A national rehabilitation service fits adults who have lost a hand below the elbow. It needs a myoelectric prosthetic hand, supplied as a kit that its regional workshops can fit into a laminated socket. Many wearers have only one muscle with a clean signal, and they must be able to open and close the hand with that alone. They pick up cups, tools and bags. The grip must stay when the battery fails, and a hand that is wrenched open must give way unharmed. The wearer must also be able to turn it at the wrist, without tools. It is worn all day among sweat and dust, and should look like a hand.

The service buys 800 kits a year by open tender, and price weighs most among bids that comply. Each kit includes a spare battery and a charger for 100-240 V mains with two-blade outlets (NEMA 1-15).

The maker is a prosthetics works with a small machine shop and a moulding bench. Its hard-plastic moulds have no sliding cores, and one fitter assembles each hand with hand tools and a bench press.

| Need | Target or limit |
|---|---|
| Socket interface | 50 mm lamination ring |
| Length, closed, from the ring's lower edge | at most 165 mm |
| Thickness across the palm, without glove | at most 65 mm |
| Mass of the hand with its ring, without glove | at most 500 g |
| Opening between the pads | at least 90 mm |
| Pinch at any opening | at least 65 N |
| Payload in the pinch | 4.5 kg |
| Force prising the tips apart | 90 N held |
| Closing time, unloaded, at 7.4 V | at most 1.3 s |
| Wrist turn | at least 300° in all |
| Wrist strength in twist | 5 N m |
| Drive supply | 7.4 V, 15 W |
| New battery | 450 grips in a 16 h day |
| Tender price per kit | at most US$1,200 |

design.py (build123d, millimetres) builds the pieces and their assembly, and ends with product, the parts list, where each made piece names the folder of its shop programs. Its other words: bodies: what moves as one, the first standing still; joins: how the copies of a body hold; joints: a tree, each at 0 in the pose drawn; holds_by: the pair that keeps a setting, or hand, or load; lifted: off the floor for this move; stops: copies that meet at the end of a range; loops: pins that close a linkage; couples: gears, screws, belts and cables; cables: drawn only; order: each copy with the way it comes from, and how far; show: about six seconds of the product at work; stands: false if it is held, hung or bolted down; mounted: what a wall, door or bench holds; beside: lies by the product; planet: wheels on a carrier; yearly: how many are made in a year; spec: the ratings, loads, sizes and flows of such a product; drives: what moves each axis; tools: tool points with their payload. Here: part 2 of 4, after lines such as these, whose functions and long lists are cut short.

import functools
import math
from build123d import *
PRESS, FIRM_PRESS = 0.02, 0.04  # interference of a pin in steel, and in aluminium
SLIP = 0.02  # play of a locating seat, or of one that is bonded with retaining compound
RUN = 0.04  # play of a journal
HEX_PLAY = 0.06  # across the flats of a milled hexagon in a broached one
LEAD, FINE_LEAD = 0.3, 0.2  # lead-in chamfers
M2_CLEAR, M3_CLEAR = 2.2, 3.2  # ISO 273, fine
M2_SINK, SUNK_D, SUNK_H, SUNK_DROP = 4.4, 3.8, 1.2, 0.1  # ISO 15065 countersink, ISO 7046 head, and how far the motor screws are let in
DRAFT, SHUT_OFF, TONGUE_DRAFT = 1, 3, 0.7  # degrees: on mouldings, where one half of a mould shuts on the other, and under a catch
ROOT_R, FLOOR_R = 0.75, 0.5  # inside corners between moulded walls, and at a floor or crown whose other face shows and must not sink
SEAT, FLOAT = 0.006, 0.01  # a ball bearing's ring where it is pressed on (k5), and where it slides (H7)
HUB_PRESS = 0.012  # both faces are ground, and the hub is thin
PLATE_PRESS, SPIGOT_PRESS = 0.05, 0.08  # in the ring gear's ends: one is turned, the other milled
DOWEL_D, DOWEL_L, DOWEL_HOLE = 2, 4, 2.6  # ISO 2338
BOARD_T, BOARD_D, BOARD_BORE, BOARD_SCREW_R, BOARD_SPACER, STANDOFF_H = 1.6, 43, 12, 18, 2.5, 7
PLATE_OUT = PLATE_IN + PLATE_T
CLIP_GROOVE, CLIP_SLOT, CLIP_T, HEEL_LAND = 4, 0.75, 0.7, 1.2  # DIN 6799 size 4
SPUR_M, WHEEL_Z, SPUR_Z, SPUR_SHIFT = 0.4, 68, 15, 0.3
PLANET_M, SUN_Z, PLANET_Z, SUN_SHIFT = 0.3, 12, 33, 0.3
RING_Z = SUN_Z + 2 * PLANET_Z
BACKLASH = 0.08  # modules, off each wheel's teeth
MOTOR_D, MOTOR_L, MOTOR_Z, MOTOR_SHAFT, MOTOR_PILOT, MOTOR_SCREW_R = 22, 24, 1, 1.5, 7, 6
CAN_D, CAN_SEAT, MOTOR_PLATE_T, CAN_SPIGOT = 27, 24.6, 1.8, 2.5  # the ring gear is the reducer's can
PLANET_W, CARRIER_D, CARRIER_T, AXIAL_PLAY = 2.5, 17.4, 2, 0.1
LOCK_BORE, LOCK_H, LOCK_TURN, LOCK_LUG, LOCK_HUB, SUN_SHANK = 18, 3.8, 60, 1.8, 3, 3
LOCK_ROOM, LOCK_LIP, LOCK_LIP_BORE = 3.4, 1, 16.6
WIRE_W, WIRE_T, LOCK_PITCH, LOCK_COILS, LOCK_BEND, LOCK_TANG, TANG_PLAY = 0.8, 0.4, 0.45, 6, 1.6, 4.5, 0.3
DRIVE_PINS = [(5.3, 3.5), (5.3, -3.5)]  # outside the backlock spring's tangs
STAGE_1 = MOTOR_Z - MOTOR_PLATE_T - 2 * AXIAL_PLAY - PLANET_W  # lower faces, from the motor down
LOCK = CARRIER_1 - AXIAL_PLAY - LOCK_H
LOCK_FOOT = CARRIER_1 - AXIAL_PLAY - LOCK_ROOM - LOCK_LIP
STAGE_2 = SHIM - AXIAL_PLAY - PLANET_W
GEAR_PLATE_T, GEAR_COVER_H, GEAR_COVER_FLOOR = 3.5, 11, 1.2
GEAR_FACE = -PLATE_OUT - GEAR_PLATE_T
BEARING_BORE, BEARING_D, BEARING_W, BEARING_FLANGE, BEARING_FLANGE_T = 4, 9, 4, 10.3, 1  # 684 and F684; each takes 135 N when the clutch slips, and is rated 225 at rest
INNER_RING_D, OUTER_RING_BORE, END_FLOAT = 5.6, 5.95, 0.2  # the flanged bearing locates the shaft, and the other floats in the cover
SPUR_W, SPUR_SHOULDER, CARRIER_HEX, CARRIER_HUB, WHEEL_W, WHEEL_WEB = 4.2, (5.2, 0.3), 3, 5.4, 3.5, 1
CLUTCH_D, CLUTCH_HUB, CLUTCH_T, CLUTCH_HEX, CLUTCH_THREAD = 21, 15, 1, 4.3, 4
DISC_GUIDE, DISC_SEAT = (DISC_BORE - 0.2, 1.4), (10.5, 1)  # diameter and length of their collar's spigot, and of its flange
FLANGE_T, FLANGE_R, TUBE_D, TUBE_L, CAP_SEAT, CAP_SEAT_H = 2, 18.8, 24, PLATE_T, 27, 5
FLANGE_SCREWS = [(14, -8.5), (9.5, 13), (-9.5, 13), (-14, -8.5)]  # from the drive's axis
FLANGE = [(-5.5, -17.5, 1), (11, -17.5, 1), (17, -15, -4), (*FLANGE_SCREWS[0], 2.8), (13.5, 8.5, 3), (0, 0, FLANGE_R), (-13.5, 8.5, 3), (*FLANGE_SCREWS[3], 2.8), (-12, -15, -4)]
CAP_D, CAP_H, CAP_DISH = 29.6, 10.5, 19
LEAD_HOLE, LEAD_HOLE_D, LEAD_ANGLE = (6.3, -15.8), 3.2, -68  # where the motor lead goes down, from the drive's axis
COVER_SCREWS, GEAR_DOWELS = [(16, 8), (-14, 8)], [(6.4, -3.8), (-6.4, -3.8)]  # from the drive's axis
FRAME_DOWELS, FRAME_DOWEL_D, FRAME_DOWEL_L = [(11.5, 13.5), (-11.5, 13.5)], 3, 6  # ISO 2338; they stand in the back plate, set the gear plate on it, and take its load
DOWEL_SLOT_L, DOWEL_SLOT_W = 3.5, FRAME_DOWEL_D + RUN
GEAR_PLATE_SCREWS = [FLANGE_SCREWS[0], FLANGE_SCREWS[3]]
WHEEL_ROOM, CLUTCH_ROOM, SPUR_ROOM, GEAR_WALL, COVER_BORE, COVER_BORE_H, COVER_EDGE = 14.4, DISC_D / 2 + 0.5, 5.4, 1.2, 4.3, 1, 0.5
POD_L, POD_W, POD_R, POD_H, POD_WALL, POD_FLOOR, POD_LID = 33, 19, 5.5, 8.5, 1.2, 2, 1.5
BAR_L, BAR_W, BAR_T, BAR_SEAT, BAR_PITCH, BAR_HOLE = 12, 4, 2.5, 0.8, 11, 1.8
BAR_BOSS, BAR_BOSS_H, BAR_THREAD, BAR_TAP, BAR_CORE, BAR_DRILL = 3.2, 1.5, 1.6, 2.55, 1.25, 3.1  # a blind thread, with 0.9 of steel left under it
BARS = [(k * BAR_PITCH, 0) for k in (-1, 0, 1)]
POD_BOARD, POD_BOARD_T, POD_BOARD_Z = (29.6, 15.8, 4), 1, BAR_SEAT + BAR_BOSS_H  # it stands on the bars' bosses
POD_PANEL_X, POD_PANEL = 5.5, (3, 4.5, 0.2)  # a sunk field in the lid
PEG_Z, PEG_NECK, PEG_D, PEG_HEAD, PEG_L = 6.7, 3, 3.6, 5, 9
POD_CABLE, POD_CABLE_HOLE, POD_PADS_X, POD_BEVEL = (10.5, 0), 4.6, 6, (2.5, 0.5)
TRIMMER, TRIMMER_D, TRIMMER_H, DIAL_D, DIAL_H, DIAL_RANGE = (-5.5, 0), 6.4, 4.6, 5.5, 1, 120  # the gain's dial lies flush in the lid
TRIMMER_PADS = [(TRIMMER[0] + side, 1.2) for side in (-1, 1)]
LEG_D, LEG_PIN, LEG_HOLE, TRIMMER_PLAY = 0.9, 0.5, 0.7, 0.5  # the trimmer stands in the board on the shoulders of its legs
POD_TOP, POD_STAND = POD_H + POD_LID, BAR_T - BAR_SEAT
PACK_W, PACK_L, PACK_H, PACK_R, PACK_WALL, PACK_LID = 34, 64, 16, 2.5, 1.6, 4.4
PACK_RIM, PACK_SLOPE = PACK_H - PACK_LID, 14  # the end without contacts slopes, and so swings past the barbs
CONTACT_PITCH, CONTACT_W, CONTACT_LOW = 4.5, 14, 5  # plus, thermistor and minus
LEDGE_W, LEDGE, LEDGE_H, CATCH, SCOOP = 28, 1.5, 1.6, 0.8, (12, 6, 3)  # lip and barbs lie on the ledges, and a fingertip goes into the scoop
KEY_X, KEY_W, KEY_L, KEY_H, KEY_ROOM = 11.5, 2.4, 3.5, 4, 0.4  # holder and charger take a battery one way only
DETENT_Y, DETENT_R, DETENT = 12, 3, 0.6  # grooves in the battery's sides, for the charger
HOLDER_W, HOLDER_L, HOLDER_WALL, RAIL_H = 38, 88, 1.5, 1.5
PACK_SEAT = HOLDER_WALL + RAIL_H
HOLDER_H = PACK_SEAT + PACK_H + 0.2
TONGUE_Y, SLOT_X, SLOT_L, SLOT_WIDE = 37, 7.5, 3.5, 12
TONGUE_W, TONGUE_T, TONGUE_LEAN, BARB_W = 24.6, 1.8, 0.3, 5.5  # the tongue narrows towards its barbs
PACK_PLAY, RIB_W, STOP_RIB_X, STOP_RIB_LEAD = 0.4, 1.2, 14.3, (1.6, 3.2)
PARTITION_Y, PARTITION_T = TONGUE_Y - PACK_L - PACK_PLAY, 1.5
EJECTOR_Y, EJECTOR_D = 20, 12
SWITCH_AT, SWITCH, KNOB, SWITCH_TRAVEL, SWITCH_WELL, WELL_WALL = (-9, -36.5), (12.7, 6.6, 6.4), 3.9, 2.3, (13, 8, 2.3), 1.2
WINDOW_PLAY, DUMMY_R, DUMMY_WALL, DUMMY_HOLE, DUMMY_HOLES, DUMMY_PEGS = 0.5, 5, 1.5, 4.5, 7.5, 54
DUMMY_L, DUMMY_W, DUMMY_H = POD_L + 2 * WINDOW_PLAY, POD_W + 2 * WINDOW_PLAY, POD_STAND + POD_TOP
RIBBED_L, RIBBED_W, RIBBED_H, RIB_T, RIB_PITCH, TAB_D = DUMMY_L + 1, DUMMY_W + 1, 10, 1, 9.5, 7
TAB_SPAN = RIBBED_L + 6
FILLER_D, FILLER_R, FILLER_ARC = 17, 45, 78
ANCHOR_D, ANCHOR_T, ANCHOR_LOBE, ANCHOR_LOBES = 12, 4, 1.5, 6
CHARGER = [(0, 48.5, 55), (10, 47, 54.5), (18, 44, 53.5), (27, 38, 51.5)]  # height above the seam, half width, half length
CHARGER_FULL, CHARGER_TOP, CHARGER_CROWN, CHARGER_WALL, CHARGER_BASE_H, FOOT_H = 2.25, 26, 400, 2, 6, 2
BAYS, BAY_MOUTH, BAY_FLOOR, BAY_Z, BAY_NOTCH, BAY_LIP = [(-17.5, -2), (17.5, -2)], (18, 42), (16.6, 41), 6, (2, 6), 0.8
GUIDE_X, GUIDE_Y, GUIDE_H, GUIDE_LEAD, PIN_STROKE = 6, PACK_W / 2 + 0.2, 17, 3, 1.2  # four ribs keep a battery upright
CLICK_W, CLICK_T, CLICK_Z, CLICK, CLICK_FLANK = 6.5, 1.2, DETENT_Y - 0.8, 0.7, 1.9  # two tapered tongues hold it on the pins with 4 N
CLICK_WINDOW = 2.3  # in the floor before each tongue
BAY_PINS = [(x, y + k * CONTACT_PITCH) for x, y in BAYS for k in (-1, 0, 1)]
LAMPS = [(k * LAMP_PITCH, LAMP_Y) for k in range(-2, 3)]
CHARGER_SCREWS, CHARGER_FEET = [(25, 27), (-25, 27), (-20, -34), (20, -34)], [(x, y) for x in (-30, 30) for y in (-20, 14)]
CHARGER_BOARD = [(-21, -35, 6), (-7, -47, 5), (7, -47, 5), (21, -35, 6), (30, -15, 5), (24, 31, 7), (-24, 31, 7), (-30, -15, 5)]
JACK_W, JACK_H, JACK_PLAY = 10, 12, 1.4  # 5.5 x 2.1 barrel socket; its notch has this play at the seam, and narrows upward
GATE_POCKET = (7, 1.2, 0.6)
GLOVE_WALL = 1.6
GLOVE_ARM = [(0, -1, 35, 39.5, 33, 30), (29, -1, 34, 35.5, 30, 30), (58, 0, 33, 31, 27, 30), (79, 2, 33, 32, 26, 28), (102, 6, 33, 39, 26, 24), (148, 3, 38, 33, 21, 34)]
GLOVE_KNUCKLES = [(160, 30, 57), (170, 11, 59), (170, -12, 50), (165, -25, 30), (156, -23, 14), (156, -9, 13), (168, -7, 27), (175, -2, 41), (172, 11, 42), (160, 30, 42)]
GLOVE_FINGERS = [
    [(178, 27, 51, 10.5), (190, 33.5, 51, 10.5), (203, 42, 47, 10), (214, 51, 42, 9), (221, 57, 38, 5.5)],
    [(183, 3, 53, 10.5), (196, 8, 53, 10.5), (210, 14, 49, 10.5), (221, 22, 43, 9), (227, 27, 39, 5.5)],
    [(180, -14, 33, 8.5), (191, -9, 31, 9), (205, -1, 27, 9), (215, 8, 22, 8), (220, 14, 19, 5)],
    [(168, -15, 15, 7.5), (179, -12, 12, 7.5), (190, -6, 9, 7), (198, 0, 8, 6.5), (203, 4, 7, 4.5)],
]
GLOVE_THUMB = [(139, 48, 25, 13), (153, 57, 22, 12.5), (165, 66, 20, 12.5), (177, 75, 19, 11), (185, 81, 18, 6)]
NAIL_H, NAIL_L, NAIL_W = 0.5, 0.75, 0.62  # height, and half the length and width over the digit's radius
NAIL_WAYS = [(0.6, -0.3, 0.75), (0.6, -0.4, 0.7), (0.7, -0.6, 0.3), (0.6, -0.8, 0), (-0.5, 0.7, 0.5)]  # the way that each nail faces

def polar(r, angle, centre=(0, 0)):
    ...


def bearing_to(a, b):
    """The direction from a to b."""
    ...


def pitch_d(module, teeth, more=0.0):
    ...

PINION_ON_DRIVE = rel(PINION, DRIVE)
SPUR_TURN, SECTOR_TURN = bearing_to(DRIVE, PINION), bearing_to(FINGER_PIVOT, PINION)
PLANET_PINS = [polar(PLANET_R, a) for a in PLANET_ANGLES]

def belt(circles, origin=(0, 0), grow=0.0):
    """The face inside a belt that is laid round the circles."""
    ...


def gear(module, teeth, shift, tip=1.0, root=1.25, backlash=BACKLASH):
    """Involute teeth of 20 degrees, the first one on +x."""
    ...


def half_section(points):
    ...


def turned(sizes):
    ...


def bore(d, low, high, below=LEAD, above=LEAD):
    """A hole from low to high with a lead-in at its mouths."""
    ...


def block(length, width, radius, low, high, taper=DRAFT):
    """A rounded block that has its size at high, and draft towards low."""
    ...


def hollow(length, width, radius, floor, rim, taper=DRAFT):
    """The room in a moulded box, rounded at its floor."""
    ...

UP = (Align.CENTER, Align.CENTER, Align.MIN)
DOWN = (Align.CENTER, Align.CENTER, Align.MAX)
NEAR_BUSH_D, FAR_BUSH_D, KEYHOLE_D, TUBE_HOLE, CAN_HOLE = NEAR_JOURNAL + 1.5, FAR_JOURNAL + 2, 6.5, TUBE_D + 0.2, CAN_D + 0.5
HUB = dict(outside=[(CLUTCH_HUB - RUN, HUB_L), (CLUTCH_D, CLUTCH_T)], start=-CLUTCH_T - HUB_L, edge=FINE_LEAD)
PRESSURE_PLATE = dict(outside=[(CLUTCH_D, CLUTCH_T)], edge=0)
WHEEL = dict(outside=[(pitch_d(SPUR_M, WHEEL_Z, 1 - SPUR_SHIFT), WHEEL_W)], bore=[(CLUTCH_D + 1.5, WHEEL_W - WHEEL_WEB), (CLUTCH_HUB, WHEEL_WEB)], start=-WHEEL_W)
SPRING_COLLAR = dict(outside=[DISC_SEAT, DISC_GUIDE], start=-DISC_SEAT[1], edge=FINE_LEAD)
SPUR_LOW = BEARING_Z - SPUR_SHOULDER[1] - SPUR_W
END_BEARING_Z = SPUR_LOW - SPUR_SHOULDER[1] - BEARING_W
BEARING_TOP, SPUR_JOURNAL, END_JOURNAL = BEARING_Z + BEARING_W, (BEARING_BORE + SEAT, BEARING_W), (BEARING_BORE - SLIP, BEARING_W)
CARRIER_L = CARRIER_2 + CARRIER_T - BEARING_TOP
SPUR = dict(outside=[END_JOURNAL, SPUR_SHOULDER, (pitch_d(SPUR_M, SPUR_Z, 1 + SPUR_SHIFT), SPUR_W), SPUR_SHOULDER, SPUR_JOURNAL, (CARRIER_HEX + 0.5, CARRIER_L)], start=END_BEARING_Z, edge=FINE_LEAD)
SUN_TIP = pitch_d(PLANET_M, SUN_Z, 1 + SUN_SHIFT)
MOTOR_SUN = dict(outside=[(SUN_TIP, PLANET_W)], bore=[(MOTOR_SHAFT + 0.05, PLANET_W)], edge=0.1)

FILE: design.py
SUN_W = LOCK - STAGE_2
LOCK_SUN = dict(outside=[(SUN_TIP, SUN_W), (SUN_SHANK + HUB_PRESS, LOCK_H + CARRIER_T)], edge=0.1)
PLANET = dict(outside=[(pitch_d(PLANET_M, PLANET_Z, 1 - SUN_SHIFT), PLANET_W)], bore=[(DOWEL_D, PLANET_W)], edge=0.1)
PLANET_PIN = dict(outside=[(DOWEL_D + PRESS, CARRIER_T), (DOWEL_D - RUN, PLANET_W - AXIAL_PLAY)], start=-CARRIER_T, edge=FINE_LEAD)
DRIVE_PIN = dict(outside=[(DOWEL_D + PRESS, CARRIER_T), (DOWEL_D - RUN, LOCK_ROOM + LOCK_LIP)], start=-CARRIER_T, edge=FINE_LEAD)
LOCK_RING_H = STAGE_1 - AXIAL_PLAY - LOCK_FOOT
LOCK_RING = dict(outside=[(pitch_d(PLANET_M, RING_Z, 1 - SUN_SHIFT), LOCK_RING_H)], bore=[(LOCK_LIP_BORE, LOCK_LIP), (LOCK_BORE, LOCK_RING_H - LOCK_LIP)], edge=FINE_LEAD)
CAN_L = MOTOR_Z + PLATE_OUT
CAN = dict(outside=[(CAN_D, CAN_L)], bore=[(CAN_SEAT, CAN_SPIGOT + 0.1), (pitch_d(PLANET_M, RING_Z, -1 - SUN_SHIFT), CAN_L - CAN_SPIGOT - 0.1 - MOTOR_PLATE_T), (CAN_SEAT, MOTOR_PLATE_T)], edge=FINE_LEAD)
MOTOR_PLATE = dict(outside=[(CAN_SEAT + PLATE_PRESS, MOTOR_PLATE_T)], bore=[(MOTOR_PILOT, MOTOR_PLATE_T)], edge=FINE_LEAD)
FIRST_CARRIER = dict(outside=[(CARRIER_D, CARRIER_T)], bore=[(SUN_SHANK + 0.1, CARRIER_T)], edge=FINE_LEAD)
OUTPUT_CARRIER = dict(outside=[(CARRIER_HUB, CARRIER_L - CARRIER_T), (CARRIER_D, CARRIER_T)], bore=[(CARRIER_HEX - 0.1, CARRIER_L)], start=CARRIER_T - CARRIER_L)
FIRST_CARRIER_PINS = [*PLANET_PINS, *(polar(math.hypot(*p), bearing_to((0, 0), p) + LOCK_TURN) for p in DRIVE_PINS)]


def toothed(sizes, module, teeth, shift, low, width):
    """A turned blank with teeth hobbed over a width."""
    with BuildPart() as wheel:
        revolve(turned(sizes), Axis.Z)
        with BuildSketch(Plane.XY.offset(low)):
            Circle(module * teeth)
            add(gear(module, teeth, shift, tip=1.1), mode=Mode.SUBTRACT)
        extrude(amount=width, mode=Mode.SUBTRACT)
    return wheel.part


def make_clutch_hub():
    with BuildPart() as hub:
        revolve(turned(HUB), Axis.Z)
        with BuildSketch():
            RegularPolygon(CLUTCH_HEX / 2, 6, major_radius=False)
        extrude(amount=-WHEEL_W, mode=Mode.SUBTRACT)
    return hub.part


def make_clutch_plate():
    with BuildPart() as plate:
        revolve(turned(PRESSURE_PLATE), Axis.Z)
        with BuildSketch():
            RegularPolygon(CLUTCH_HEX / 2, 6, major_radius=False)
        extrude(amount=CLUTCH_T, mode=Mode.SUBTRACT)
    return plate.part


def make_spring_collar():
    """Centres the disc springs, free or set, and is their hard seat under the nut. It slides on the shaft's hexagon."""
    with BuildPart() as collar:
        revolve(turned(SPRING_COLLAR), Axis.Z)
        with BuildSketch():
            RegularPolygon(CLUTCH_HEX / 2, 6, major_radius=False)
        extrude(amount=DISC_GUIDE[1], both=True, mode=Mode.SUBTRACT)
    return collar.part


def make_spur_wheel():
    """Its web is squeezed between two greased bronze linings. The nut is set for a slip at 3.4 N m; the motor gives 2.5 here."""
    return toothed(WHEEL, SPUR_M, WHEEL_Z, -SPUR_SHIFT, -WHEEL_W, WHEEL_W)


def spur_hexagon():
    with BuildSketch() as hexagon:
        RegularPolygon((CARRIER_HEX - HEX_PLAY) / 2, 6, major_radius=False, rotation=-SPUR_TURN)
    return hexagon.sketch


def make_spur_pinion():
    """Cut on the reducer's output shaft, between its two journals. A hexagon on its end takes the carrier."""
    blank = toothed(SPUR, SPUR_M, SPUR_Z, SPUR_SHIFT, SPUR_LOW, SPUR_W)
    with BuildPart() as pinion:
        add(blank)
        with BuildSketch(Plane.XY.offset(BEARING_TOP)):
            Circle(BEARING_BORE)
            add(spur_hexagon(), mode=Mode.SUBTRACT)
        extrude(amount=CARRIER_L, mode=Mode.SUBTRACT)
    return pinion.part


def make_motor_sun():
    return toothed(MOTOR_SUN, PLANET_M, SUN_Z, SUN_SHIFT, 0, PLANET_W)


def make_second_sun():
    return toothed(LOCK_SUN, PLANET_M, SUN_Z, SUN_SHIFT, 0, SUN_W)


def make_planet():
    return toothed(PLANET, PLANET_M, PLANET_Z, -SUN_SHIFT, 0, PLANET_W)


def make_planet_pin():
    with BuildPart() as pin:
        revolve(turned(PLANET_PIN), Axis.Z)
    return pin.part


def make_drive_pin():
    with BuildPart() as pin:
        revolve(turned(DRIVE_PIN), Axis.Z)
    return pin.part


def make_lock_ring():
    """The backlock's hardened drum; its teeth key it in the ring gear."""
    return toothed(LOCK_RING, PLANET_M, RING_Z, -SUN_SHIFT, 0, LOCK_RING_H)


def ring_gear_bore():
    return gear(PLANET_M, RING_Z, -SUN_SHIFT, tip=1.25, root=1, backlash=-BACKLASH)


def make_ring_gear():
    with BuildPart() as can:
        revolve(turned(dict(CAN, bore=[(d - 0.2 * (d < CAN_SEAT), length) for d, length in CAN["bore"]])), Axis.Z)
        extrude(ring_gear_bore(), amount=CAN_L, mode=Mode.SUBTRACT)
    return can.part


def make_motor_plate():
    with BuildPart() as plate:
        revolve(turned(MOTOR_PLATE), Axis.Z)
        with PolarLocations(MOTOR_SCREW_R, 3):
            add(bore(M2_CLEAR, 0, MOTOR_PLATE_T, (M2_SINK - M2_CLEAR) / 2 + SUNK_DROP, 0), mode=Mode.SUBTRACT)
    return plate.part


def make_first_carrier():
    """Three pins carry the planets; two more reach down and release the backlock from either side."""
    with BuildPart() as carrier:
        revolve(turned(FIRST_CARRIER), Axis.Z)
        with Locations(*FIRST_CARRIER_PINS):
            Hole(DOWEL_D / 2)
    return carrier.part


def make_output_carrier():
    with BuildPart() as carrier:
        revolve(turned(OUTPUT_CARRIER), Axis.Z)
        with BuildSketch():
            RegularPolygon(CARRIER_HEX / 2, 6, major_radius=False)
        extrude(amount=CARRIER_T, both=True, mode=Mode.SUBTRACT)
        with Locations(*PLANET_PINS):
            Hole(DOWEL_D / 2)
    return carrier.part


LOCK_CAM = [(0, 0, LOCK_HUB), (3.7, -LOCK_LUG / 2 - 1.2, -1.2), (7, 0, LOCK_LUG / 2), (3.7, LOCK_LUG / 2 + 1.2, -1.2)]


def make_lock_cam():
    """Its lug lies between the spring's tangs: a load spreads them, and the coil grips the drum."""
    with BuildPart() as cam:
        extrude(belt(LOCK_CAM), amount=LOCK_H)
        add(bore(SUN_SHANK, 0, LOCK_H, FINE_LEAD, FINE_LEAD), mode=Mode.SUBTRACT)
    return cam.part


COIL_R, TANG_Y = (LOCK_BORE - WIRE_W) / 2, LOCK_LUG / 2 + TANG_PLAY + WIRE_W / 2
TANG_ANGLE = math.degrees(math.asin((TANG_Y + LOCK_BEND) / (COIL_R - LOCK_BEND)))
TANG_X, COIL_TURNS = polar(COIL_R - LOCK_BEND, TANG_ANGLE)[0], LOCK_COILS - TANG_ANGLE / 180


def make_lock_spring():
    """It drags with 10 N mm when the motor turns it, and holds 370 against the 100 that the clutch lets through."""
    rise = COIL_TURNS * LOCK_PITCH
    with BuildPart() as tang:
        with BuildSketch(Plane.YZ.offset(TANG_X)) as wire:
            with Locations((TANG_Y, 0)):
                Rectangle(WIRE_W - 0.02, WIRE_T - 0.02)
        revolve(axis=Axis((TANG_X, TANG_Y + LOCK_BEND, 0), (0, 0, 1)), revolution_arc=90 + TANG_ANGLE)
        extrude(wire.sketch, amount=LOCK_TANG - TANG_X)
    with BuildPart() as spring:
        with Locations(Pos(), Pos(0, 0, rise) * Rot(180, 0, 0)):
            add(tang.part)
        coil = Edge.make_helix(LOCK_PITCH, rise + LOCK_PITCH / 90, COIL_R, center=(0, 0, -LOCK_PITCH / 180)).rotate(Axis.Z, TANG_ANGLE - 2)
        with BuildSketch(Plane(coil @ 0, x_dir=(*polar(1, TANG_ANGLE - 2), 0), z_dir=coil % 0)):
            Rectangle(WIRE_W, WIRE_T)
        sweep(path=Wire([coil.trim(k / (2 * LOCK_COILS), (k + 1) / (2 * LOCK_COILS)) for k in range(2 * LOCK_COILS)]), is_frenet=True)
    return spring.part


HOUSING = dict(outside=[(TUBE_D, TUBE_L), (2 * 21, FLANGE_T), (CAP_SEAT, CAP_SEAT_H)], bore=[(MOTOR_D + 0.1, TUBE_L + FLANGE_T + CAP_SEAT_H)], start=-TUBE_L)


def make_drive_housing():
    """Holds the motor's rear end and carries the cap."""
    with BuildPart() as housing:
        revolve(turned(HOUSING), Axis.Z)
        extrude(belt(FLANGE), amount=20, both=True, mode=Mode.INTERSECT)
        with Locations(*FLANGE_SCREWS):
            add(bore(M2_CLEAR, 0, FLANGE_T, 0, (M2_SINK - M2_CLEAR) / 2), mode=Mode.SUBTRACT)
        with Locations(LEAD_HOLE):
            Hole(LEAD_HOLE_D / 2)
    return housing.part


CAP_BORE, CAP_WALL, CAP_NOTCH = CAP_SEAT - 0.6, 1.3, (3, 3.2, 3.5)


def make_drive_cap():
    with BuildPart() as cap:
        Cone(CAP_D / 2, CAP_D / 2 - CAP_H * math.tan(math.radians(DRAFT)), CAP_H, align=UP)
        fillet(cap.edges().sort_by(Axis.Z)[-1], 1.5)
        add(bore(CAP_BORE, 0, CAP_H - CAP_WALL, LEAD, 0), mode=Mode.SUBTRACT)
        with Locations((0, 0, CAP_H)):
            Cone(CAP_DISH / 2 - 1, CAP_DISH / 2, 0.2, align=DOWN, mode=Mode.SUBTRACT)
        with Locations(Rot(0, 0, LEAD_ANGLE) * Pos(CAP_D / 2, 0, CAP_H)):
            Box(*CAP_NOTCH, align=(Align.MAX, Align.CENTER, Align.MAX), mode=Mode.SUBTRACT)
    return cap.part


GEAR_TOP = [(*COVER_SCREWS[0], 3.2), (*PINION_ON_DRIVE, WHEEL_ROOM + GEAR_WALL), (*COVER_SCREWS[1], 3.2)]
GEAR_PLATE = [*GEAR_TOP, (*GEAR_PLATE_SCREWS[1], 2.5), (0, 0, CAN_D / 2 + 0.5), (*GEAR_PLATE_SCREWS[0], 2.5)]
GEAR_COVER = [*GEAR_TOP, (0, 0, 9.5)]
SPIGOT_BORE = CARRIER_D + 2


def dowel_slot():
    with BuildSketch() as slot:
        with Locations(FRAME_DOWELS[1]):
            SlotOverall(DOWEL_SLOT_L, DOWEL_SLOT_W, rotation=bearing_to(*FRAME_DOWELS))
    return slot.sketch


def make_gear_plate():
    """Closes the reducer, and carries its output bearing and the pinion shaft's bush"""
    with BuildPart() as plate:
        extrude(belt(GEAR_PLATE), amount=-GEAR_PLATE_T)
        with BuildSketch():
            Circle((CAN_SEAT + SPIGOT_PRESS) / 2)
            Circle(SPIGOT_BORE / 2, mode=Mode.SUBTRACT)
        extrude(amount=CAN_SPIGOT)
        chamfer(plate.edges().group_by(Axis.Z)[-1].sort_by(SortBy.RADIUS)[-1], LEAD)
        add(bore(BEARING_D + SLIP, -GEAR_PLATE_T, 0, LEAD, 0), mode=Mode.SUBTRACT)
        with Locations(PINION_ON_DRIVE):
            add(bore(FAR_BUSH_D, -GEAR_PLATE_T, 0, LEAD, 0), mode=Mode.SUBTRACT)
        with Locations(*COVER_SCREWS, *GEAR_PLATE_SCREWS):
            Hole(M2_CLEAR / 2)
        with Locations(FRAME_DOWELS[0]):
            add(bore(FRAME_DOWEL_D + SLIP, -GEAR_PLATE_T, 0, 0, LEAD), mode=Mode.SUBTRACT)
        extrude(dowel_slot(), amount=-GEAR_PLATE_T, mode=Mode.SUBTRACT)
        chamfer(plate.edges(Select.LAST).group_by(Axis.Z)[-1], LEAD)
        with Locations(*((x, y, -GEAR_PLATE_T) for x, y in GEAR_DOWELS)):
            Cylinder(DOWEL_D / 2, DOWEL_HOLE, align=UP, mode=Mode.SUBTRACT)
    return plate.part


COVER_STEP, BEARING_FLOOR = END_BEARING_Z + BEARING_W - GEAR_FACE, END_BEARING_Z - END_FLOAT - GEAR_FACE
COVER_BACK, COVER_DOME = COVER_STEP - GEAR_COVER_FLOOR, [(0, 0, BEARING_D / 2 + 2), (*PINION_ON_DRIVE, CLUTCH_ROOM + GEAR_WALL)]


def make_gear_cover():
    """Shuts in the spur pair and the clutch"""
    with BuildPart() as cover:
        for outline, low in ((GEAR_COVER, COVER_BACK), (COVER_DOME, -GEAR_COVER_H)):
            extrude(belt(outline), amount=low)
            chamfer(cover.faces().sort_by(Axis.Z)[0].edges(), COVER_EDGE)
        with BuildSketch():
            Circle(SPUR_ROOM)
            with Locations(PINION_ON_DRIVE):
                Circle(WHEEL_ROOM)
        extrude(amount=COVER_STEP, mode=Mode.SUBTRACT)
        with Locations(PINION_ON_DRIVE):
            Cylinder(CLUTCH_ROOM, GEAR_COVER_H - GEAR_COVER_FLOOR, align=DOWN, mode=Mode.SUBTRACT)
        add(bore(BEARING_D + FLOAT, BEARING_FLOOR, COVER_STEP, 0, LEAD), mode=Mode.SUBTRACT)
        with Locations(*COVER_SCREWS):
            Hole(M2_CLEAR / 2)
            with Locations((0, 0, COVER_BACK)):
                Cylinder(COVER_BORE / 2, COVER_BORE_H, align=UP, mode=Mode.SUBTRACT)
        with Locations(*GEAR_DOWELS):
            Hole((DOWEL_D + SLIP) / 2, DOWEL_HOLE)
    return cover.part


# ================================================================ electrode
def peg_notches():
    """Both end walls are notched from the rim for the pegs' necks."""
    with BuildPart() as notches:
        with BuildSketch(Plane.YZ):
            add(belt([(0, PEG_Z, PEG_NECK / 2), (0, PEG_Z + POD_H, PEG_NECK / 2 + POD_H * math.sin(math.radians(SHUT_OFF)))]))
        extrude(amount=POD_L, both=True)
    return notches.part


def make_electrode_case():
    with BuildPart() as case:
        add(block(POD_L, POD_W, POD_R, 0, POD_H))
        fillet(case.faces().sort_by(Axis.Z)[0].edges(), 1)
        add(hollow(POD_L - 2 * POD_WALL, POD_W - 2 * POD_WALL, POD_R - POD_WALL, POD_FLOOR, POD_H), mode=Mode.SUBTRACT)
        with BuildSketch():
            with Locations(*BARS):
                SlotOverall(BAR_L + 0.3, BAR_W + 0.3, rotation=90)
        extrude(amount=BAR_SEAT, taper=DRAFT, mode=Mode.SUBTRACT)
        with Locations(*BARS):
            Hole(BAR_BOSS / 2 + 0.15)
        add(peg_notches(), mode=Mode.SUBTRACT)
    return case.part


def make_electrode_lid():
    """It is lowered over the trimmer, which is soldered first. Glue seals that hole, and the notches at the pegs' heads."""
    with BuildPart() as lid:
        add(block(POD_L, POD_W, POD_R, POD_LID, 0))
        with BuildSketch(Plane.YZ):
            Polygon((POD_W / 2 - POD_BEVEL[0], POD_LID), (POD_W / 2, POD_LID - POD_BEVEL[1]), (POD_W / 2, POD_LID), align=None)
            mirror(about=Plane.YZ)
        extrude(amount=POD_L, both=True, mode=Mode.SUBTRACT)
        with GridLocations(0, POD_W - 2 * POD_WALL - 1.2, 1, 2):
            add(block(POD_L - 2 * POD_R, 1, 0.3, -1, 0))
        with GridLocations(POD_L, 0, 2, 1):
            add(block(2 * POD_WALL + 3.4, PEG_HEAD + 0.4, 1, -1, POD_LID), mode=Mode.SUBTRACT)
        with Locations(TRIMMER):
            add(bore(TRIMMER_D + TRIMMER_PLAY, 0, POD_LID, LEAD, 0), mode=Mode.SUBTRACT)
        with Locations((POD_PANEL_X, 0, POD_LID)):
            Box(*POD_PANEL, align=DOWN, mode=Mode.SUBTRACT)
        with Locations(POD_CABLE):
            Hole(POD_CABLE_HOLE / 2)
    return lid.part


def make_electrode_bar():
    """Skin contact with an unbroken face. Its boss reaches through the floor, and the board is screwed onto it"""
    with BuildPart() as bar:
        with BuildSketch():
            SlotOverall(BAR_L, BAR_W, rotation=90)
        extrude(amount=BAR_T)
        with Locations((0, 0, BAR_T + BAR_BOSS_H)):
            Cylinder(BAR_BOSS / 2, BAR_BOSS_H, align=DOWN)
            Hole(BAR_THREAD / 2, BAR_TAP)
            Hole(BAR_CORE / 2, BAR_DRILL)
    return bar.part


def make_electrode_peg():
    """Hangs the electrode softly in the socket's wall; the neck lies in the case's notch."""
    with BuildPart() as peg:
        revolve(turned(dict(outside=[(PEG_HEAD, 1.5), (PEG_NECK, POD_WALL + 0.1), (PEG_D, PEG_L)], start=-1.6 - POD_WALL)), Axis.Z)
    return peg.part


def make_electrode_board():
    with BuildPart() as board:
        with BuildSketch():
            RectangleRounded(*POD_BOARD)
            with Locations(*BARS):
                Circle(BAR_HOLE / 2, mode=Mode.SUBTRACT)
            with Locations(*TRIMMER_PADS):
                Circle(LEG_HOLE / 2, mode=Mode.SUBTRACT)
        extrude(amount=POD_BOARD_T)
    return board.part


# ================================================================ battery, holder and fittings
def sloped_end(wall=0.0):
    """All that lies beyond the battery's sloping end, or beyond the inside of that wall."""
    with BuildPart() as end:
        with Locations(Pos(0, PACK_L / 2 - wall, PACK_RIM) * Rot(-PACK_SLOPE, 0, 0)):
            Box(2 * PACK_W, PACK_H, 3 * PACK_H, align=(Align.CENTER, Align.MIN, Align.CENTER))
    return end.part


def keyway(wall=0.0):
    return Pos(KEY_X, -PACK_L / 2) * block(KEY_W + 2 * (KEY_ROOM + wall), 2 * (KEY_L + KEY_ROOM + wall), 0.5 + wall, KEY_H + KEY_ROOM + wall, 0)


def battery_room():
    with BuildPart() as room:
        add(hollow(PACK_W - 2 * PACK_WALL, PACK_L - 2 * PACK_WALL, 1.2, PACK_WALL, PACK_RIM))
        add([sloped_end(PACK_WALL), keyway(RIB_W)], mode=Mode.SUBTRACT)
    return room.part


def contact_window():
    """It is wider at the rim, where the contacts' block slides in"""
    return Pos(0, -PACK_L / 2) * block(CONTACT_W + 0.5, 8, 0.5, CONTACT_LOW, PACK_RIM, SHUT_OFF)


def make_battery_case():
    with BuildPart() as case:
        add(block(PACK_W, PACK_L, PACK_R, 0, PACK_RIM))
        add(sloped_end(), mode=Mode.SUBTRACT)
        fillet(case.faces().sort_by(Axis.Z)[0].edges(), 1)
        add([battery_room(), keyway()], mode=Mode.SUBTRACT)
        add(contact_window(), mode=Mode.SUBTRACT)
        with Locations(*((side * (PACK_W / 2 + DETENT_R - DETENT), DETENT_Y - PACK_L / 2) for side in (1, -1))):
            Cone(DETENT_R + PACK_RIM * math.tan(math.radians(DRAFT)), DETENT_R, PACK_RIM, align=UP, mode=Mode.SUBTRACT)
    return case.part


def scoop(wall=0.0):
    return Pos(0, PACK_L / 2) * block(SCOOP[0] + 2 * wall, 2 * (SCOOP[1] + wall), 3 + wall, PACK_LID - SCOOP[2] - wall, PACK_LID, 10)


def lid_room():
    with BuildPart() as room:
        add(block(PACK_W - 2 * (PACK_WALL + 1.3), PACK_L - 2 * (LEDGE + PACK_WALL), 1.2, PACK_LID - PACK_WALL, 0))
        add(scoop(PACK_WALL), mode=Mode.SUBTRACT)
    return room.part

def make_battery_lid():
    """The face that shows in the holder."""
    with BuildPart() as lid:
        add(block(PACK_W, PACK_L, PACK_R, PACK_LID, 0))
        fillet(lid.faces().sort_by(Axis.Z)[-1].edges(), 0.8)
        with GridLocations(0, PACK_L + 4, 1, 2):
            add(block(LEDGE_W, 4 + 2 * LEDGE, 0.5, PACK_LID - LEDGE_H, PACK_LID), mode=Mode.SUBTRACT)
        add([scoop(), lid_room()], mode=Mode.SUBTRACT)
        with GridLocations(PACK_W - 2 * PACK_WALL - 1.4, 0, 2, 1):
            add(block(1.2, PACK_L - 8, 0.3, -1.2, 0))
    return lid.part


HOLDER_ROOM = (HOLDER_W - 2 * HOLDER_WALL, HOLDER_L - 2 * HOLDER_WALL, 1.2)


def tray(room):
    with BuildPart() as shell:
        add(block(HOLDER_W, HOLDER_L, PACK_R, 0, HOLDER_H))
        fillet(shell.faces().sort_by(Axis.Z)[0].edges(), 1.2)
        add(room, mode=Mode.SUBTRACT)
    return shell.part


def make_holder_dummy():
    """Keeps the holder's place while the socket is laminated."""
    with BuildPart() as dummy:
        add(tray(hollow(*HOLDER_ROOM, HOLDER_WALL, HOLDER_H)))
    return dummy.part


BARB_Z, PIN_Z, HOLDER_CAP_T, HOLDER_LEAD = PACK_SEAT + PACK_H - LEDGE_H + 0.1, PACK_SEAT + PACK_H / 2, 1.5, (3.2, 3)


def upright(section, width, low, high, taper=0.5):
    """A rib with a section of (y, z) corners, and draft on its sides."""
    with BuildPart() as rib:
        with BuildSketch(Plane.YZ):
            Polygon(*section, align=None)
        extrude(amount=width, both=True)
        add(block(width, 2 * HOLDER_L, width / 3, high, low, taper), mode=Mode.INTERSECT)
    return rib.part


def under_catch(back, depth, width, low, high):
    """The room before a tongue, up to its catch. Its back is the tongue's face; on its other sides the mould shuts."""
    front_lean, back_lean = ((high - low) * math.tan(math.radians(angle)) for angle in (SHUT_OFF, TONGUE_DRAFT))
    return upright([(back - depth, low), (back, low), (back - back_lean, high), (back - depth + front_lean, high)], width, low, high, SHUT_OFF)


def under_barb(x):
    """The slot in the holder's floor, and the room above it up to the barb, which ends with the tongue's side."""
    back, corner = TONGUE_Y + TONGUE_LEAN + 0.2, 0.4
    with BuildPart() as room:
        add(under_catch(back, SLOT_L, TONGUE_W, 0, BARB_Z))
        with Locations((x, 0)):
            add(under_catch(back, SLOT_L, SLOT_WIDE - 2 * corner, 0, BARB_Z), mode=Mode.INTERSECT)
        with Locations((x, back - SLOT_L / 2)):
            add(block(SLOT_WIDE, SLOT_L, corner, HOLDER_WALL + FLOOR_R, 0, TONGUE_DRAFT))
    return room.part


def lead_notch():
    return Pos(0, -HOLDER_L / 2) * block(HOLDER_LEAD[0], 6, 0.5, HOLDER_H - HOLDER_LEAD[1], HOLDER_H, SHUT_OFF)


def holder_rooms():
    """One for the battery and one for the switch, rounded at the partition, which ends under the cap, and at the two ribs that stop the battery."""
    root, wall = HOLDER_WALL / 2, (HOLDER_L - HOLDER_WALL) / 2 - TONGUE_Y
    stop = upright([(-0.1, root), (wall, root), (wall, HOLDER_H), (STOP_RIB_LEAD[0], HOLDER_H), (0.05, HOLDER_H - STOP_RIB_LEAD[1])], RIB_W + 0.2, root, HOLDER_H)
    with BuildPart() as rooms:
        add(block(*HOLDER_ROOM, HOLDER_WALL, HOLDER_H))
        with Locations((0, PARTITION_Y - PARTITION_T / 2)):
            add(block(2 * HOLDER_W, PARTITION_T, 0.4, HOLDER_H, root, 0.5), mode=Mode.SUBTRACT)
        with Locations((-STOP_RIB_X, TONGUE_Y), (STOP_RIB_X, TONGUE_Y)):
            add(stop, mode=Mode.SUBTRACT)
        uprights = rooms.edges().filter_by_position(Axis.Z, PACK_SEAT, PACK_H)
        at_partition = uprights.filter_by_position(Axis.Y, PARTITION_Y - PARTITION_T, PARTITION_Y)
        at_ribs = uprights.filter_by_position(Axis.Y, TONGUE_Y + TONGUE_T, HOLDER_L).filter_by_position(Axis.X, -STOP_RIB_X - RIB_W, STOP_RIB_X + RIB_W)
        fillet([*at_partition, *at_ribs], ROOT_R)
        fillet(rooms.edges().group_by(Axis.Z)[0], FLOOR_R)
        with BuildPart(mode=Mode.PRIVATE) as under_cap:
            add(block(*HOLDER_ROOM, HOLDER_H - HOLDER_CAP_T, HOLDER_H))
            split(bisect_by=Plane.XZ)
        add(under_cap.part)
    return rooms.part


def make_battery_holder():
    """The battery is tucked under the cap's lip and swung down past two barbs. One finger presses their tongue back with 9 N, and a spring lifts the battery out."""
    root = HOLDER_WALL / 2
    tongue = upright([(0, root), (TONGUE_T, root), (TONGUE_T - TONGUE_LEAN, HOLDER_H), (TONGUE_LEAN, HOLDER_H)], TONGUE_W, 0, HOLDER_H, SHUT_OFF)
    barb = upright([(-CATCH, BARB_Z), (2 * TONGUE_LEAN, BARB_Z), (2 * TONGUE_LEAN, HOLDER_H), (TONGUE_LEAN, HOLDER_H), (0.01 - CATCH, BARB_Z + 0.3)], BARB_W, BARB_Z, HOLDER_H, SHUT_OFF)
    with BuildPart() as holder:
        add(tray(holder_rooms()))
        with Locations((0, PARTITION_Y - PARTITION_T / 2)):
            add(block(CONTACT_W, 4, 0.5, PIN_Z - 3, HOLDER_H), mode=Mode.SUBTRACT)
        with GridLocations(2 * KEY_X, 0, 2, 1):
            add(block(RIB_W, 2 * -PARTITION_Y + PARTITION_T, 0.3, PACK_SEAT, root))
        with Locations((KEY_X, PARTITION_Y + (KEY_L - PARTITION_T / 2) / 2)):
            add(block(KEY_W, KEY_L + PARTITION_T / 2, 0.5, PACK_SEAT + KEY_H, root))
        with BuildSketch(Plane.XY.offset(root)):
            with Locations((0, EJECTOR_Y)):
                Circle(EJECTOR_D / 2 + 0.1 + RIB_W)
                Circle(EJECTOR_D / 2 + 0.1, mode=Mode.SUBTRACT)
        extrude(amount=PACK_SEAT - root - 0.3)
        with Locations((0, TONGUE_Y)):
            add(tongue)
            with GridLocations(TONGUE_W - 2 * BARB_Z * math.tan(math.radians(SHUT_OFF)) - BARB_W, 0, 2, 1):
                add(barb)
        add([under_barb(x) for x in (-SLOT_X, SLOT_X)], mode=Mode.SUBTRACT)
        add(lead_notch(), mode=Mode.SUBTRACT)
    return holder.part


HOLDER_CAP_L = PARTITION_Y + HOLDER_L / 2 - HOLDER_WALL - 0.05
HOLDER_CAP_Y, WELL_FLOOR = PARTITION_Y - HOLDER_CAP_L / 2, HOLDER_CAP_T - SWITCH_WELL[2]
SWITCH_Z = HOLDER_H - SWITCH_WELL[2] - WELL_WALL


def switch_well(wall=0.0):
    return Pos(SWITCH_AT[0], SWITCH_AT[1] - HOLDER_CAP_Y) * block(SWITCH_WELL[0] + 2 * wall, SWITCH_WELL[1] + 2 * wall, 1.5 + wall, WELL_FLOOR - wall, HOLDER_CAP_T)


def make_holder_cap():
    """Covers the contacts' solder tails. Its lip holds down the battery's end, and a well keeps sleeves off the switch"""
    with BuildPart() as cap:
        add(block(HOLDER_W - 2 * HOLDER_WALL - 0.1, HOLDER_CAP_L, 1.2, 0, HOLDER_CAP_T))
        with Locations((0, HOLDER_CAP_L / 2)):
            add(block(LEDGE_W - 2, 2 * LEDGE, 0.5, 0, HOLDER_CAP_T))
        add(switch_well(WELL_WALL))
        add(switch_well(), mode=Mode.SUBTRACT)
        with Locations((SWITCH_AT[0], SWITCH_AT[1] - HOLDER_CAP_Y)):
            add(block(KNOB + SWITCH_TRAVEL + 0.6, KNOB + 0.6, 0.3, WELL_FLOOR - WELL_WALL, HOLDER_CAP_T), mode=Mode.SUBTRACT)
    return cap.part


def make_electrode_dummy():
    """Forms the electrode's window and the seats of its pegs in the inner socket."""
    with BuildPart() as dummy:
        add(block(DUMMY_L, DUMMY_W, DUMMY_R, DUMMY_H, 0))
        fillet(dummy.faces().sort_by(Axis.Z)[-1].edges(), 1.5)
        add(block(DUMMY_PEGS, PEG_D, 1.5, POD_TOP - PEG_Z + PEG_D / 2, 0))
        add(hollow(DUMMY_L - 2 * DUMMY_WALL, DUMMY_W - 2 * DUMMY_WALL, DUMMY_R - DUMMY_WALL, DUMMY_H - DUMMY_WALL, 0), mode=Mode.SUBTRACT)
        with GridLocations(DUMMY_HOLES, 0, 2, 1):
            with Locations((0, 0, DUMMY_H)):
                Cone(DUMMY_HOLE / 2 - 0.1, DUMMY_HOLE / 2, DUMMY_WALL, align=DOWN, mode=Mode.SUBTRACT)
    return dummy.part


def make_ribbed_dummy():
    """Stands on the electrode dummy's back, and keeps room for the electrode and its lead in the outer socket."""
    with BuildPart() as dummy:
        add(block(RIBBED_L, RIBBED_W, DUMMY_R + 1, RIBBED_H, 0, 0.5))
        with GridLocations(TAB_SPAN - 2, 0, 2, 1):
            add(block(TAB_D + 2, TAB_D, 3, DUMMY_WALL, 0))
        add(hollow(RIBBED_L - 2 * POD_WALL, RIBBED_W - 2 * POD_WALL, DUMMY_R + 1 - POD_WALL, DUMMY_WALL, RIBBED_H, 0.5), mode=Mode.SUBTRACT)
        add(block(RIBBED_L - POD_WALL, RIB_T + 0.1, 0.3, RIBBED_H - 0.2, DUMMY_WALL / 2, 0.5))
        with GridLocations(RIB_PITCH, 0, 3, 1):
            add(block(RIB_T + 0.1, RIBBED_W - POD_WALL, 0.3, RIBBED_H - 0.2, DUMMY_WALL / 2, 0.5))
    return dummy.part


def make_finger_filler():
    """A soft stuffing for one of the glove's idle fingers."""
    with BuildPart() as filler:
        with BuildSketch(Plane.XZ.rotated((0, 0, -FILLER_ARC / 2))):
            with Locations((FILLER_R, 0)):
                Circle(FILLER_D / 2)
        revolve(axis=Axis.Z, revolution_arc=FILLER_ARC)
    return filler.part


ANCHOR = [c for k in range(ANCHOR_LOBES) for c in ((*polar(ANCHOR_D / 2 - ANCHOR_LOBE, 360 * k / ANCHOR_LOBES), ANCHOR_LOBE - 0.2), (*polar(ANCHOR_D / 2, 360 * (k + 0.5) / ANCHOR_LOBES), -ANCHOR_LOBE))]


def make_anchor_nut():
    """A star that is laminated into the socket and takes an M4 screw."""
    with BuildPart() as nut:
        extrude(belt(ANCHOR), amount=ANCHOR_T)
        Hole(2)
    return nut.part


# ================================================================ charger
def oval(half_x, half_y, z):
    turns = [math.radians(15 * k) for k in range(24)]
    with BuildSketch(Plane.XY.offset(z)) as sketch:
        with BuildLine():
            Spline(*((half_x * math.cos(t) / (size := (abs(math.cos(t)) ** CHARGER_FULL + abs(math.sin(t)) ** CHARGER_FULL) ** (1 / CHARGER_FULL)), half_y * math.sin(t) / size) for t in turns), periodic=True)
        make_face()
    return sketch.sketch


@functools.cache
def charger_body(wall=0.0):
    """The shell's outer form, or what lies a wall inside it."""
    with BuildPart() as body:
        loft([oval(x - wall * (1 + z / 150), y - wall, z) for z, x, y in CHARGER])
        with Locations(Pos(0, 0, CHARGER_TOP - CHARGER_CROWN) * Rot(90, 0, 0)):
            Sphere(CHARGER_CROWN - wall, mode=Mode.INTERSECT)
        if not wall:
            fillet(body.faces().sort_by(Axis.Z)[-1].edges(), 2)
    return body.part


def bay(x, y, wall=0.0):
    """A battery's well, flared at its mouth, with a groove in its outer side."""
    with BuildPart() as well:
        for (w, length), corner, z in ((BAY_FLOOR, 2 * ROOT_R, BAY_Z - wall), (BAY_MOUTH, 0.8, CHARGER_TOP + 1)):
            with BuildSketch(Plane.XY.offset(z)):
                with Locations((x, y)):
                    RectangleRounded(w + 2 * wall, length + 2 * wall, corner + wall)
        loft(ruled=True)
        fillet(well.faces().sort_by(Axis.Z)[0].edges(), ROOT_R + wall)
        with Locations((x + math.copysign(BAY_MOUTH[0] / 2 - 1, x), y)):
            add(block(2 * (BAY_NOTCH[0] + 1 + wall), BAY_NOTCH[1] + 2 * wall, 0.8 + wall, BAY_Z - wall, CHARGER_TOP + 1))
    return well.part


BOARD_TOP, BOSS_D, PILOT_D, BAY_WALL = 0.1, 6.4, 2.3, 1.6  # the top of the charger's board lies just above the seam


def bay_ends():
    return [Location((x, y, BAY_Z), turn) for x, y in BAYS for turn in (0, 180)]


def under_click():
    """The window in a bay's floor, and the room above it up to the tongue's bead."""
    return under_catch(GUIDE_Y + 0.4, CLICK_WINDOW, CLICK_W, -BAY_WALL, CLICK_Z)


def bay_fittings():
    """The ribs and the tongue at one end of a bay."""
    root, wall, top = -BAY_WALL / 2, BAY_MOUTH[1] / 2 + 0.3, CLICK_Z + CLICK_FLANK
    guide = upright([(GUIDE_Y, root), (wall, root), (wall, GUIDE_H), (GUIDE_Y + GUIDE_LEAD, GUIDE_H), (GUIDE_Y + 0.15, GUIDE_H - GUIDE_LEAD)], RIB_W + 0.2, root, GUIDE_H)
    tongue = upright([(GUIDE_Y, root), (GUIDE_Y + CLICK_T + 0.4, root), (GUIDE_Y + CLICK_T + 0.25, top), (GUIDE_Y + 0.15, top)], CLICK_W, -BAY_WALL, top, SHUT_OFF)
    bead = upright([(GUIDE_Y + 0.4, CLICK_Z - CLICK_FLANK), (GUIDE_Y + 0.4, top), (GUIDE_Y - CLICK, CLICK_Z)], CLICK_W, -BAY_WALL, top, SHUT_OFF)
    with BuildPart() as fittings:
        with GridLocations(2 * GUIDE_X, 0, 2, 1):
            add(guide)
        add(tongue)
        add(under_click(), mode=Mode.SUBTRACT)
        add(bead)
    return fittings.part


def jack_notch():
    return Pos(0, -CHARGER[0][2]) * block(JACK_W + JACK_PLAY, 12, 1, JACK_H, 0, SHUT_OFF)


def charger_room():
    """The room round both bays, rounded where the walls meet the crown."""
    with BuildPart() as room:
        add(charger_body(CHARGER_WALL))
        fillet(room.faces().filter_by(GeomType.SPHERE).edges(), CHARGER_WALL / 2)
        add([bay(x, y, BAY_WALL) for x, y in BAYS], mode=Mode.SUBTRACT)
        crown = room.faces().filter_by(GeomType.SPHERE).sort_by(SortBy.AREA)[-1]
        fillet([edge for root in crown.inner_wires() for edge in root.edges()], FLOOR_R)
    return room.part


def make_charger_shell():
    with BuildPart() as bosses:
        with Locations(*((x, y, BOARD_TOP) for x, y in CHARGER_SCREWS)):
            Cone(BOSS_D / 2 - 0.3, BOSS_D / 2, CHARGER_TOP, align=UP)
        add(charger_body(CHARGER_WALL / 2), mode=Mode.INTERSECT)
    with BuildPart() as shell:
        add(charger_body())
        add(charger_room(), mode=Mode.SUBTRACT)
        add(bosses.part)
        for x, y in BAYS:
            add(bay(x, y), mode=Mode.SUBTRACT)
            with Locations((x + (KEY_H - KEY_ROOM - BAY_FLOOR[0]) / 2, y + KEY_X)):
                add(block(KEY_H + 2 * KEY_ROOM, KEY_W, 0.5, BAY_Z + KEY_L, BAY_Z - BAY_WALL / 2))
        crown = shell.faces().filter_by(GeomType.SPHERE).sort_by(SortBy.AREA)[-1]
        fillet([edge for mouth in crown.inner_wires() for edge in mouth.edges()], BAY_LIP)
        with Locations(*bay_ends()):
            add(under_click(), mode=Mode.SUBTRACT)
            add(bay_fittings())
        with Locations(*BAY_PINS):
            Cylinder(1.4, 2 * BAY_Z, align=UP, mode=Mode.SUBTRACT)
        with Locations(*LAMPS):
            Hole(1.6)
        with Locations(*CHARGER_SCREWS):
            Cone(PILOT_D / 2 + 0.05, PILOT_D / 2 - 0.15, CHARGER_TOP - 3.5, align=UP, mode=Mode.SUBTRACT)
        add(jack_notch(), mode=Mode.SUBTRACT)
    return shell.part


BOARD_SEAT, WELL_H = CHARGER_BASE_H + BOARD_TOP - BOARD_T, 3


def charger_dish(wall=0.0):
    _, x, y = CHARGER[0]
    with BuildPart() as dish:
        loft([oval(x - wall - 1.5 * (1 - wall / CHARGER_BASE_H), y - wall - 1.5 * (1 - wall / CHARGER_BASE_H), wall), oval(x - wall, y - wall, CHARGER_BASE_H)], ruled=True)
    return dish.part


def gate_pocket():
    width, reach, depth = GATE_POCKET
    return Pos(0, CHARGER[0][2]) * block(width, 2 * reach, 0.5, CHARGER_BASE_H - depth, CHARGER_BASE_H, SHUT_OFF)


def make_charger_base():
    """Four wells take the screws' heads and carry the board"""
    with BuildPart() as base:
        add(charger_dish())
        add([charger_dish(CHARGER_WALL), gate_pocket()], mode=Mode.SUBTRACT)
        with Locations(*CHARGER_SCREWS):
            Cone(4.7, 4.5, BOARD_SEAT, align=UP)
            Cone(3.1, 3, WELL_H, align=UP, mode=Mode.SUBTRACT)
            Hole(1.6)
    return base.part


def make_charger_board():
    with BuildPart() as board:
        extrude(belt(CHARGER_BOARD), amount=BOARD_T)
        with Locations(*CHARGER_SCREWS):
            Hole(1.6)
    return board.part


# ================================================================ glove
def glove_cage():
    """Points on the glove's skin, the four-sided panels between them, and the cuff's rim."""
    points, panels = [], []

    def loop(spots):
        points.extend(Vector(p) for p in spots)
        return list(range(len(points) - len(spots), len(points)))

    def bridge(a, b):
        panels.extend((a[k - 1], a[k], b[k], b[k - 1]) for k in range(len(a)))

    def grow(last, rows):
        count = len(last)
        centres = [sum((points[k] for k in last), Vector()) / count, *(Vector(row[:3]) for row in rows)]
        for k, row in enumerate(rows, 1):
            way = Axis((0, 0, 0), centres[min(k + 1, len(rows))] - centres[k - 1])
            across = sum(((points[i] - centres[k - 1]).rotate(way, -360 * n / count) for n, i in enumerate(last)), Vector())
            across = (across - way.direction * across.dot(way.direction)).normalized() * row[3]
            ring = loop([centres[k] + across.rotate(way, 360 * n / count) for n in range(count)])
            bridge(last, ring)
            last = ring
        panels.extend((last[n], last[n + 1], last[-n - 2], last[-n - 1]) for n in range(count // 2 - 1))

    turns = [math.radians(18 + 36 * k) for k in range(10)]
    rings = [loop([Vector(x, y, z) + Vector(0, a * math.cos(t), b * math.sin(t)).rotate(Axis.X, roll) for t in turns]) for x, y, z, a, b, roll in GLOVE_ARM]
    rings.append(loop(GLOVE_KNUCKLES))
    for a, b in zip(rings, rings[1:]):
        bridge(a, b)
    near, far, knuckles = rings[-3:]
    for k in (8, 9):
        panels.remove((near[k - 1], near[k], far[k], far[k - 1]))
    grow([near[7], near[8], near[9], far[9], far[8], far[7]], GLOVE_THUMB)
    for k, rows in enumerate(GLOVE_FINGERS):
        grow([knuckles[k], knuckles[k + 1], knuckles[8 - k], knuckles[9 - k]], rows)
    return points, panels, rings[0]


def freeform(points, panels, rim):
    """A smooth surface through the points: a bicubic net for each panel."""
    around = [[panel[k:] + panel[:k] for panel in panels for k in range(4) if panel[k] == v] for v in range(len(points))]
    cage = points
    for _ in range(12):
        inner, edge, corner = {}, {}, []
        for v, faces in enumerate(around):
            n = 4 if v in rim else len(faces)
            for _, a, across, b in faces:
                inner[v, a] = (cage[v] * n + (cage[a] + cage[b]) * 2 + cage[across]) / (n + 5)
                for w in (a, b):
                    edge[v, w] = edge.get((v, w), Vector()) + inner[v, a] / 2
            corner.append(sum((inner[v, face[1]] for face in faces), Vector()) / len(faces))
        for a, v, b in zip(rim[-1:] + rim, rim, rim[1:] + rim[:1]):
            edge[v, a], edge[v, b], corner[v] = (cage[v] * 2 + cage[a]) / 3, (cage[v] * 2 + cage[b]) / 3, (cage[a] + cage[v] * 4 + cage[b]) / 6
        cage = [c + p - q for c, p, q in zip(cage, points, corner)]
    return [
        [[corner[a], edge[a, b], edge[b, a], corner[b]], [edge[a, d], inner[a, b], inner[b, c], edge[b, c]], [edge[d, a], inner[d, a], inner[c, d], edge[c, b]], [corner[d], edge[d, c], edge[c, d], corner[c]]]
        for a, b, c, d in panels
    ]


def inset(nets, wall):
    """The nets of the surface that lies a wall further in; the rim stays on x = 0."""

    def controls(a, b, c, d):
        return [a, (a * -5 + b * 18 - c * 9 + d * 2) / 6, (a * 2 - b * 9 + c * 18 - d * 5) / 6, d]

    def key(point):
        return tuple(round(c, 3) for c in point)

    grids, normals = [], {}
    for face in map(Face.make_bezier_surface, nets):
        grids.append([[face.position_at(i / 3, j / 3) for j in range(4)] for i in range(4)])
        for i, row in enumerate(grids[-1]):
            for j, point in enumerate(row):
                normal = face.normal_at(i / 3, j / 3)
                normals[key(point)] = normals.get(key(point), Vector()) + Vector(normal.X * (point.X > 1), normal.Y, normal.Z)
    rows = [[controls(*(p + normals[key(p)].normalized() * wall for p in row)) for row in grid] for grid in grids]
    return [list(zip(*(controls(*column) for column in zip(*net)))) for net in rows]


@functools.cache
def glove_form(wall=0.0):
    """The life-cast hand, or the room that lies a wall inside it."""
    points, panels, rim = glove_cage()
    nets = freeform(points, panels, rim)
    if wall:
        nets = inset(nets, wall)
    cuff = Face(Wire([Edge.make_bezier(*net[0]) for net in nets[: len(rim)]]))
    return Solid(Shell([*(Face.make_bezier_surface(net) for net in nets), cuff])).fix()


@functools.cache
def glove_outside():
    with BuildPart() as hand:
        add(glove_form(), clean=False)
        for (*_, joint, tip), way in zip([*GLOVE_FINGERS, GLOVE_THUMB], NAIL_WAYS):
            along, r = (Vector(tip[:3]) - Vector(joint[:3])).normalized(), joint[3]
            bed = Plane(Vector(joint[:3]) + along * r / 4, x_dir=along, z_dir=Vector(way) - along * along.dot(Vector(way)))
            with BuildPart(mode=Mode.PRIVATE) as nail:
                with BuildSketch(bed):
                    Ellipse(NAIL_L * r, NAIL_W * r)
                extrude(amount=1.5 * r)
                add(glove_form(-NAIL_H), clean=False, mode=Mode.INTERSECT)
            add(nail.part, clean=False)
    return hand.part


def make_glove():
    with BuildPart() as glove:
        add(glove_outside(), clean=False)
        add(glove_form(GLOVE_WALL), clean=False, mode=Mode.SUBTRACT)
    return glove.part


# ================================================================ bought parts
def make_screw(d, length, head_d, head_h, drive="cross", sunk=False, point=0.0, land=0.0):
    """A screw with the face that bears, or a sunk head's rim, on z = 0."""
    tip = [(0, -length), (d * 0.4, -length), (d / 2, -length + d * 0.1)] if not point else [(0, -length), (d * 0.1, -length), (d / 2, -length + point)]
    neck = [(d / 2, (d - head_d) / 2 - land), *[(head_d / 2, -land)] * bool(land), (head_d / 2, 0)] if sunk else [(d / 2, 0), (head_d / 2, 0), (head_d / 2, head_h * (0.9 if drive == "hex" else 0.45))]
    crown = [(head_d * (0.46 if drive == "hex" else 0.3), head_h), (0, head_h)] if head_h else [(0, 0)]
    with BuildPart() as screw:
        revolve(half_section([*tip, *neck, *crown]), Axis.Z)
        with BuildSketch(Plane.XY.offset(head_h)):
            if drive == "hex":
                RegularPolygon(d * 0.4, 6, major_radius=False)
            elif drive == "slot":
                Rectangle(head_d + 1, d * 0.27)
            else:
                Rectangle(d * 0.95, d * 0.22)
                Rectangle(d * 0.22, d * 0.95)
        extrude(amount=-d * (0.25 if drive == "slot" else 0.4), mode=Mode.SUBTRACT)
    return screw.part


def make_ring(outer, inner, height, edge=0.0):
    """A washer, spacer, dowel or bearing ring, standing on z = 0."""
    with BuildPart() as ring:
        Cylinder(outer / 2, height, align=UP)
        if edge:
            chamfer(ring.edges().filter_by(GeomType.CIRCLE), edge)
        if inner:
            Hole(inner / 2)
    return ring.part


def make_flanged_ring():
    """The outer ring of an F684 bearing."""
    with BuildPart() as ring:
        revolve(turned(dict(outside=[(BEARING_FLANGE, BEARING_FLANGE_T), (BEARING_D, BEARING_W - BEARING_FLANGE_T)], bore=[(OUTER_RING_BORE, BEARING_W)], edge=0.1)), Axis.Z)
    return ring.part


def make_hexagon(across, height, hole):
    with BuildPart() as nut:
        with BuildSketch():
            RegularPolygon(across / 2, 6, major_radius=False)
            Circle(hole / 2, mode=Mode.SUBTRACT)
        extrude(amount=height)
    return nut.part


STUD_L = 8


def make_standoff():
    with BuildPart() as standoff:
        add(make_hexagon(4.5, STANDOFF_H, 2.5))
        with Locations((0, 0, STANDOFF_H - 2)):
            Cylinder(2.5 / 2, STUD_L + 2, align=UP)
    return standoff.part


def make_grommet(hole, inner, wall, lip):
    with BuildPart() as grommet:
        revolve(turned(dict(outside=[(hole + 2 * lip, lip), (hole, wall), (hole + 2 * lip, lip)], bore=[(inner, wall + 2 * lip)], start=-lip, edge=FINE_LEAD)), Axis.Z)
    return grommet.part


def make_foot():
    with BuildPart() as foot:
        Cone(3.35, 4, FOOT_H, align=DOWN)
    return foot.part


def make_clip():
    with BuildPart() as clip:
        with BuildSketch():
            Circle(4.5)
            Circle(CLIP_GROOVE / 2, mode=Mode.SUBTRACT)
            Polygon((0, -1.7), (5, -2.6), (5, 2.6), (0, 1.7), align=None, mode=Mode.SUBTRACT)
        extrude(amount=CLIP_T)
    return clip.part


TERMINALS = [polar(7, LEAD_ANGLE + side * 20) for side in (-1, 1)]


def make_motor():
    with BuildPart() as motor:
        revolve(turned(dict(outside=[(MOTOR_PILOT - RUN, 1), (MOTOR_D, MOTOR_L)], bore=[(MOTOR_SHAFT + RUN, MOTOR_L - 1), (0, 2)], start=-1)), Axis.Z)
        with PolarLocations(MOTOR_SCREW_R, 3):
            Cylinder(1, 3.5, align=UP, mode=Mode.SUBTRACT)
        with Locations(*(Location((x, y, MOTOR_L), LEAD_ANGLE) for x, y in TERMINALS)):
            Box(0.4, 1.5, 1.8, align=UP)
    return motor.part


def make_motor_shaft():
    return make_ring(MOTOR_SHAFT, 0, MOTOR_Z - STAGE_1 + MOTOR_L - 2.1, 0.1)
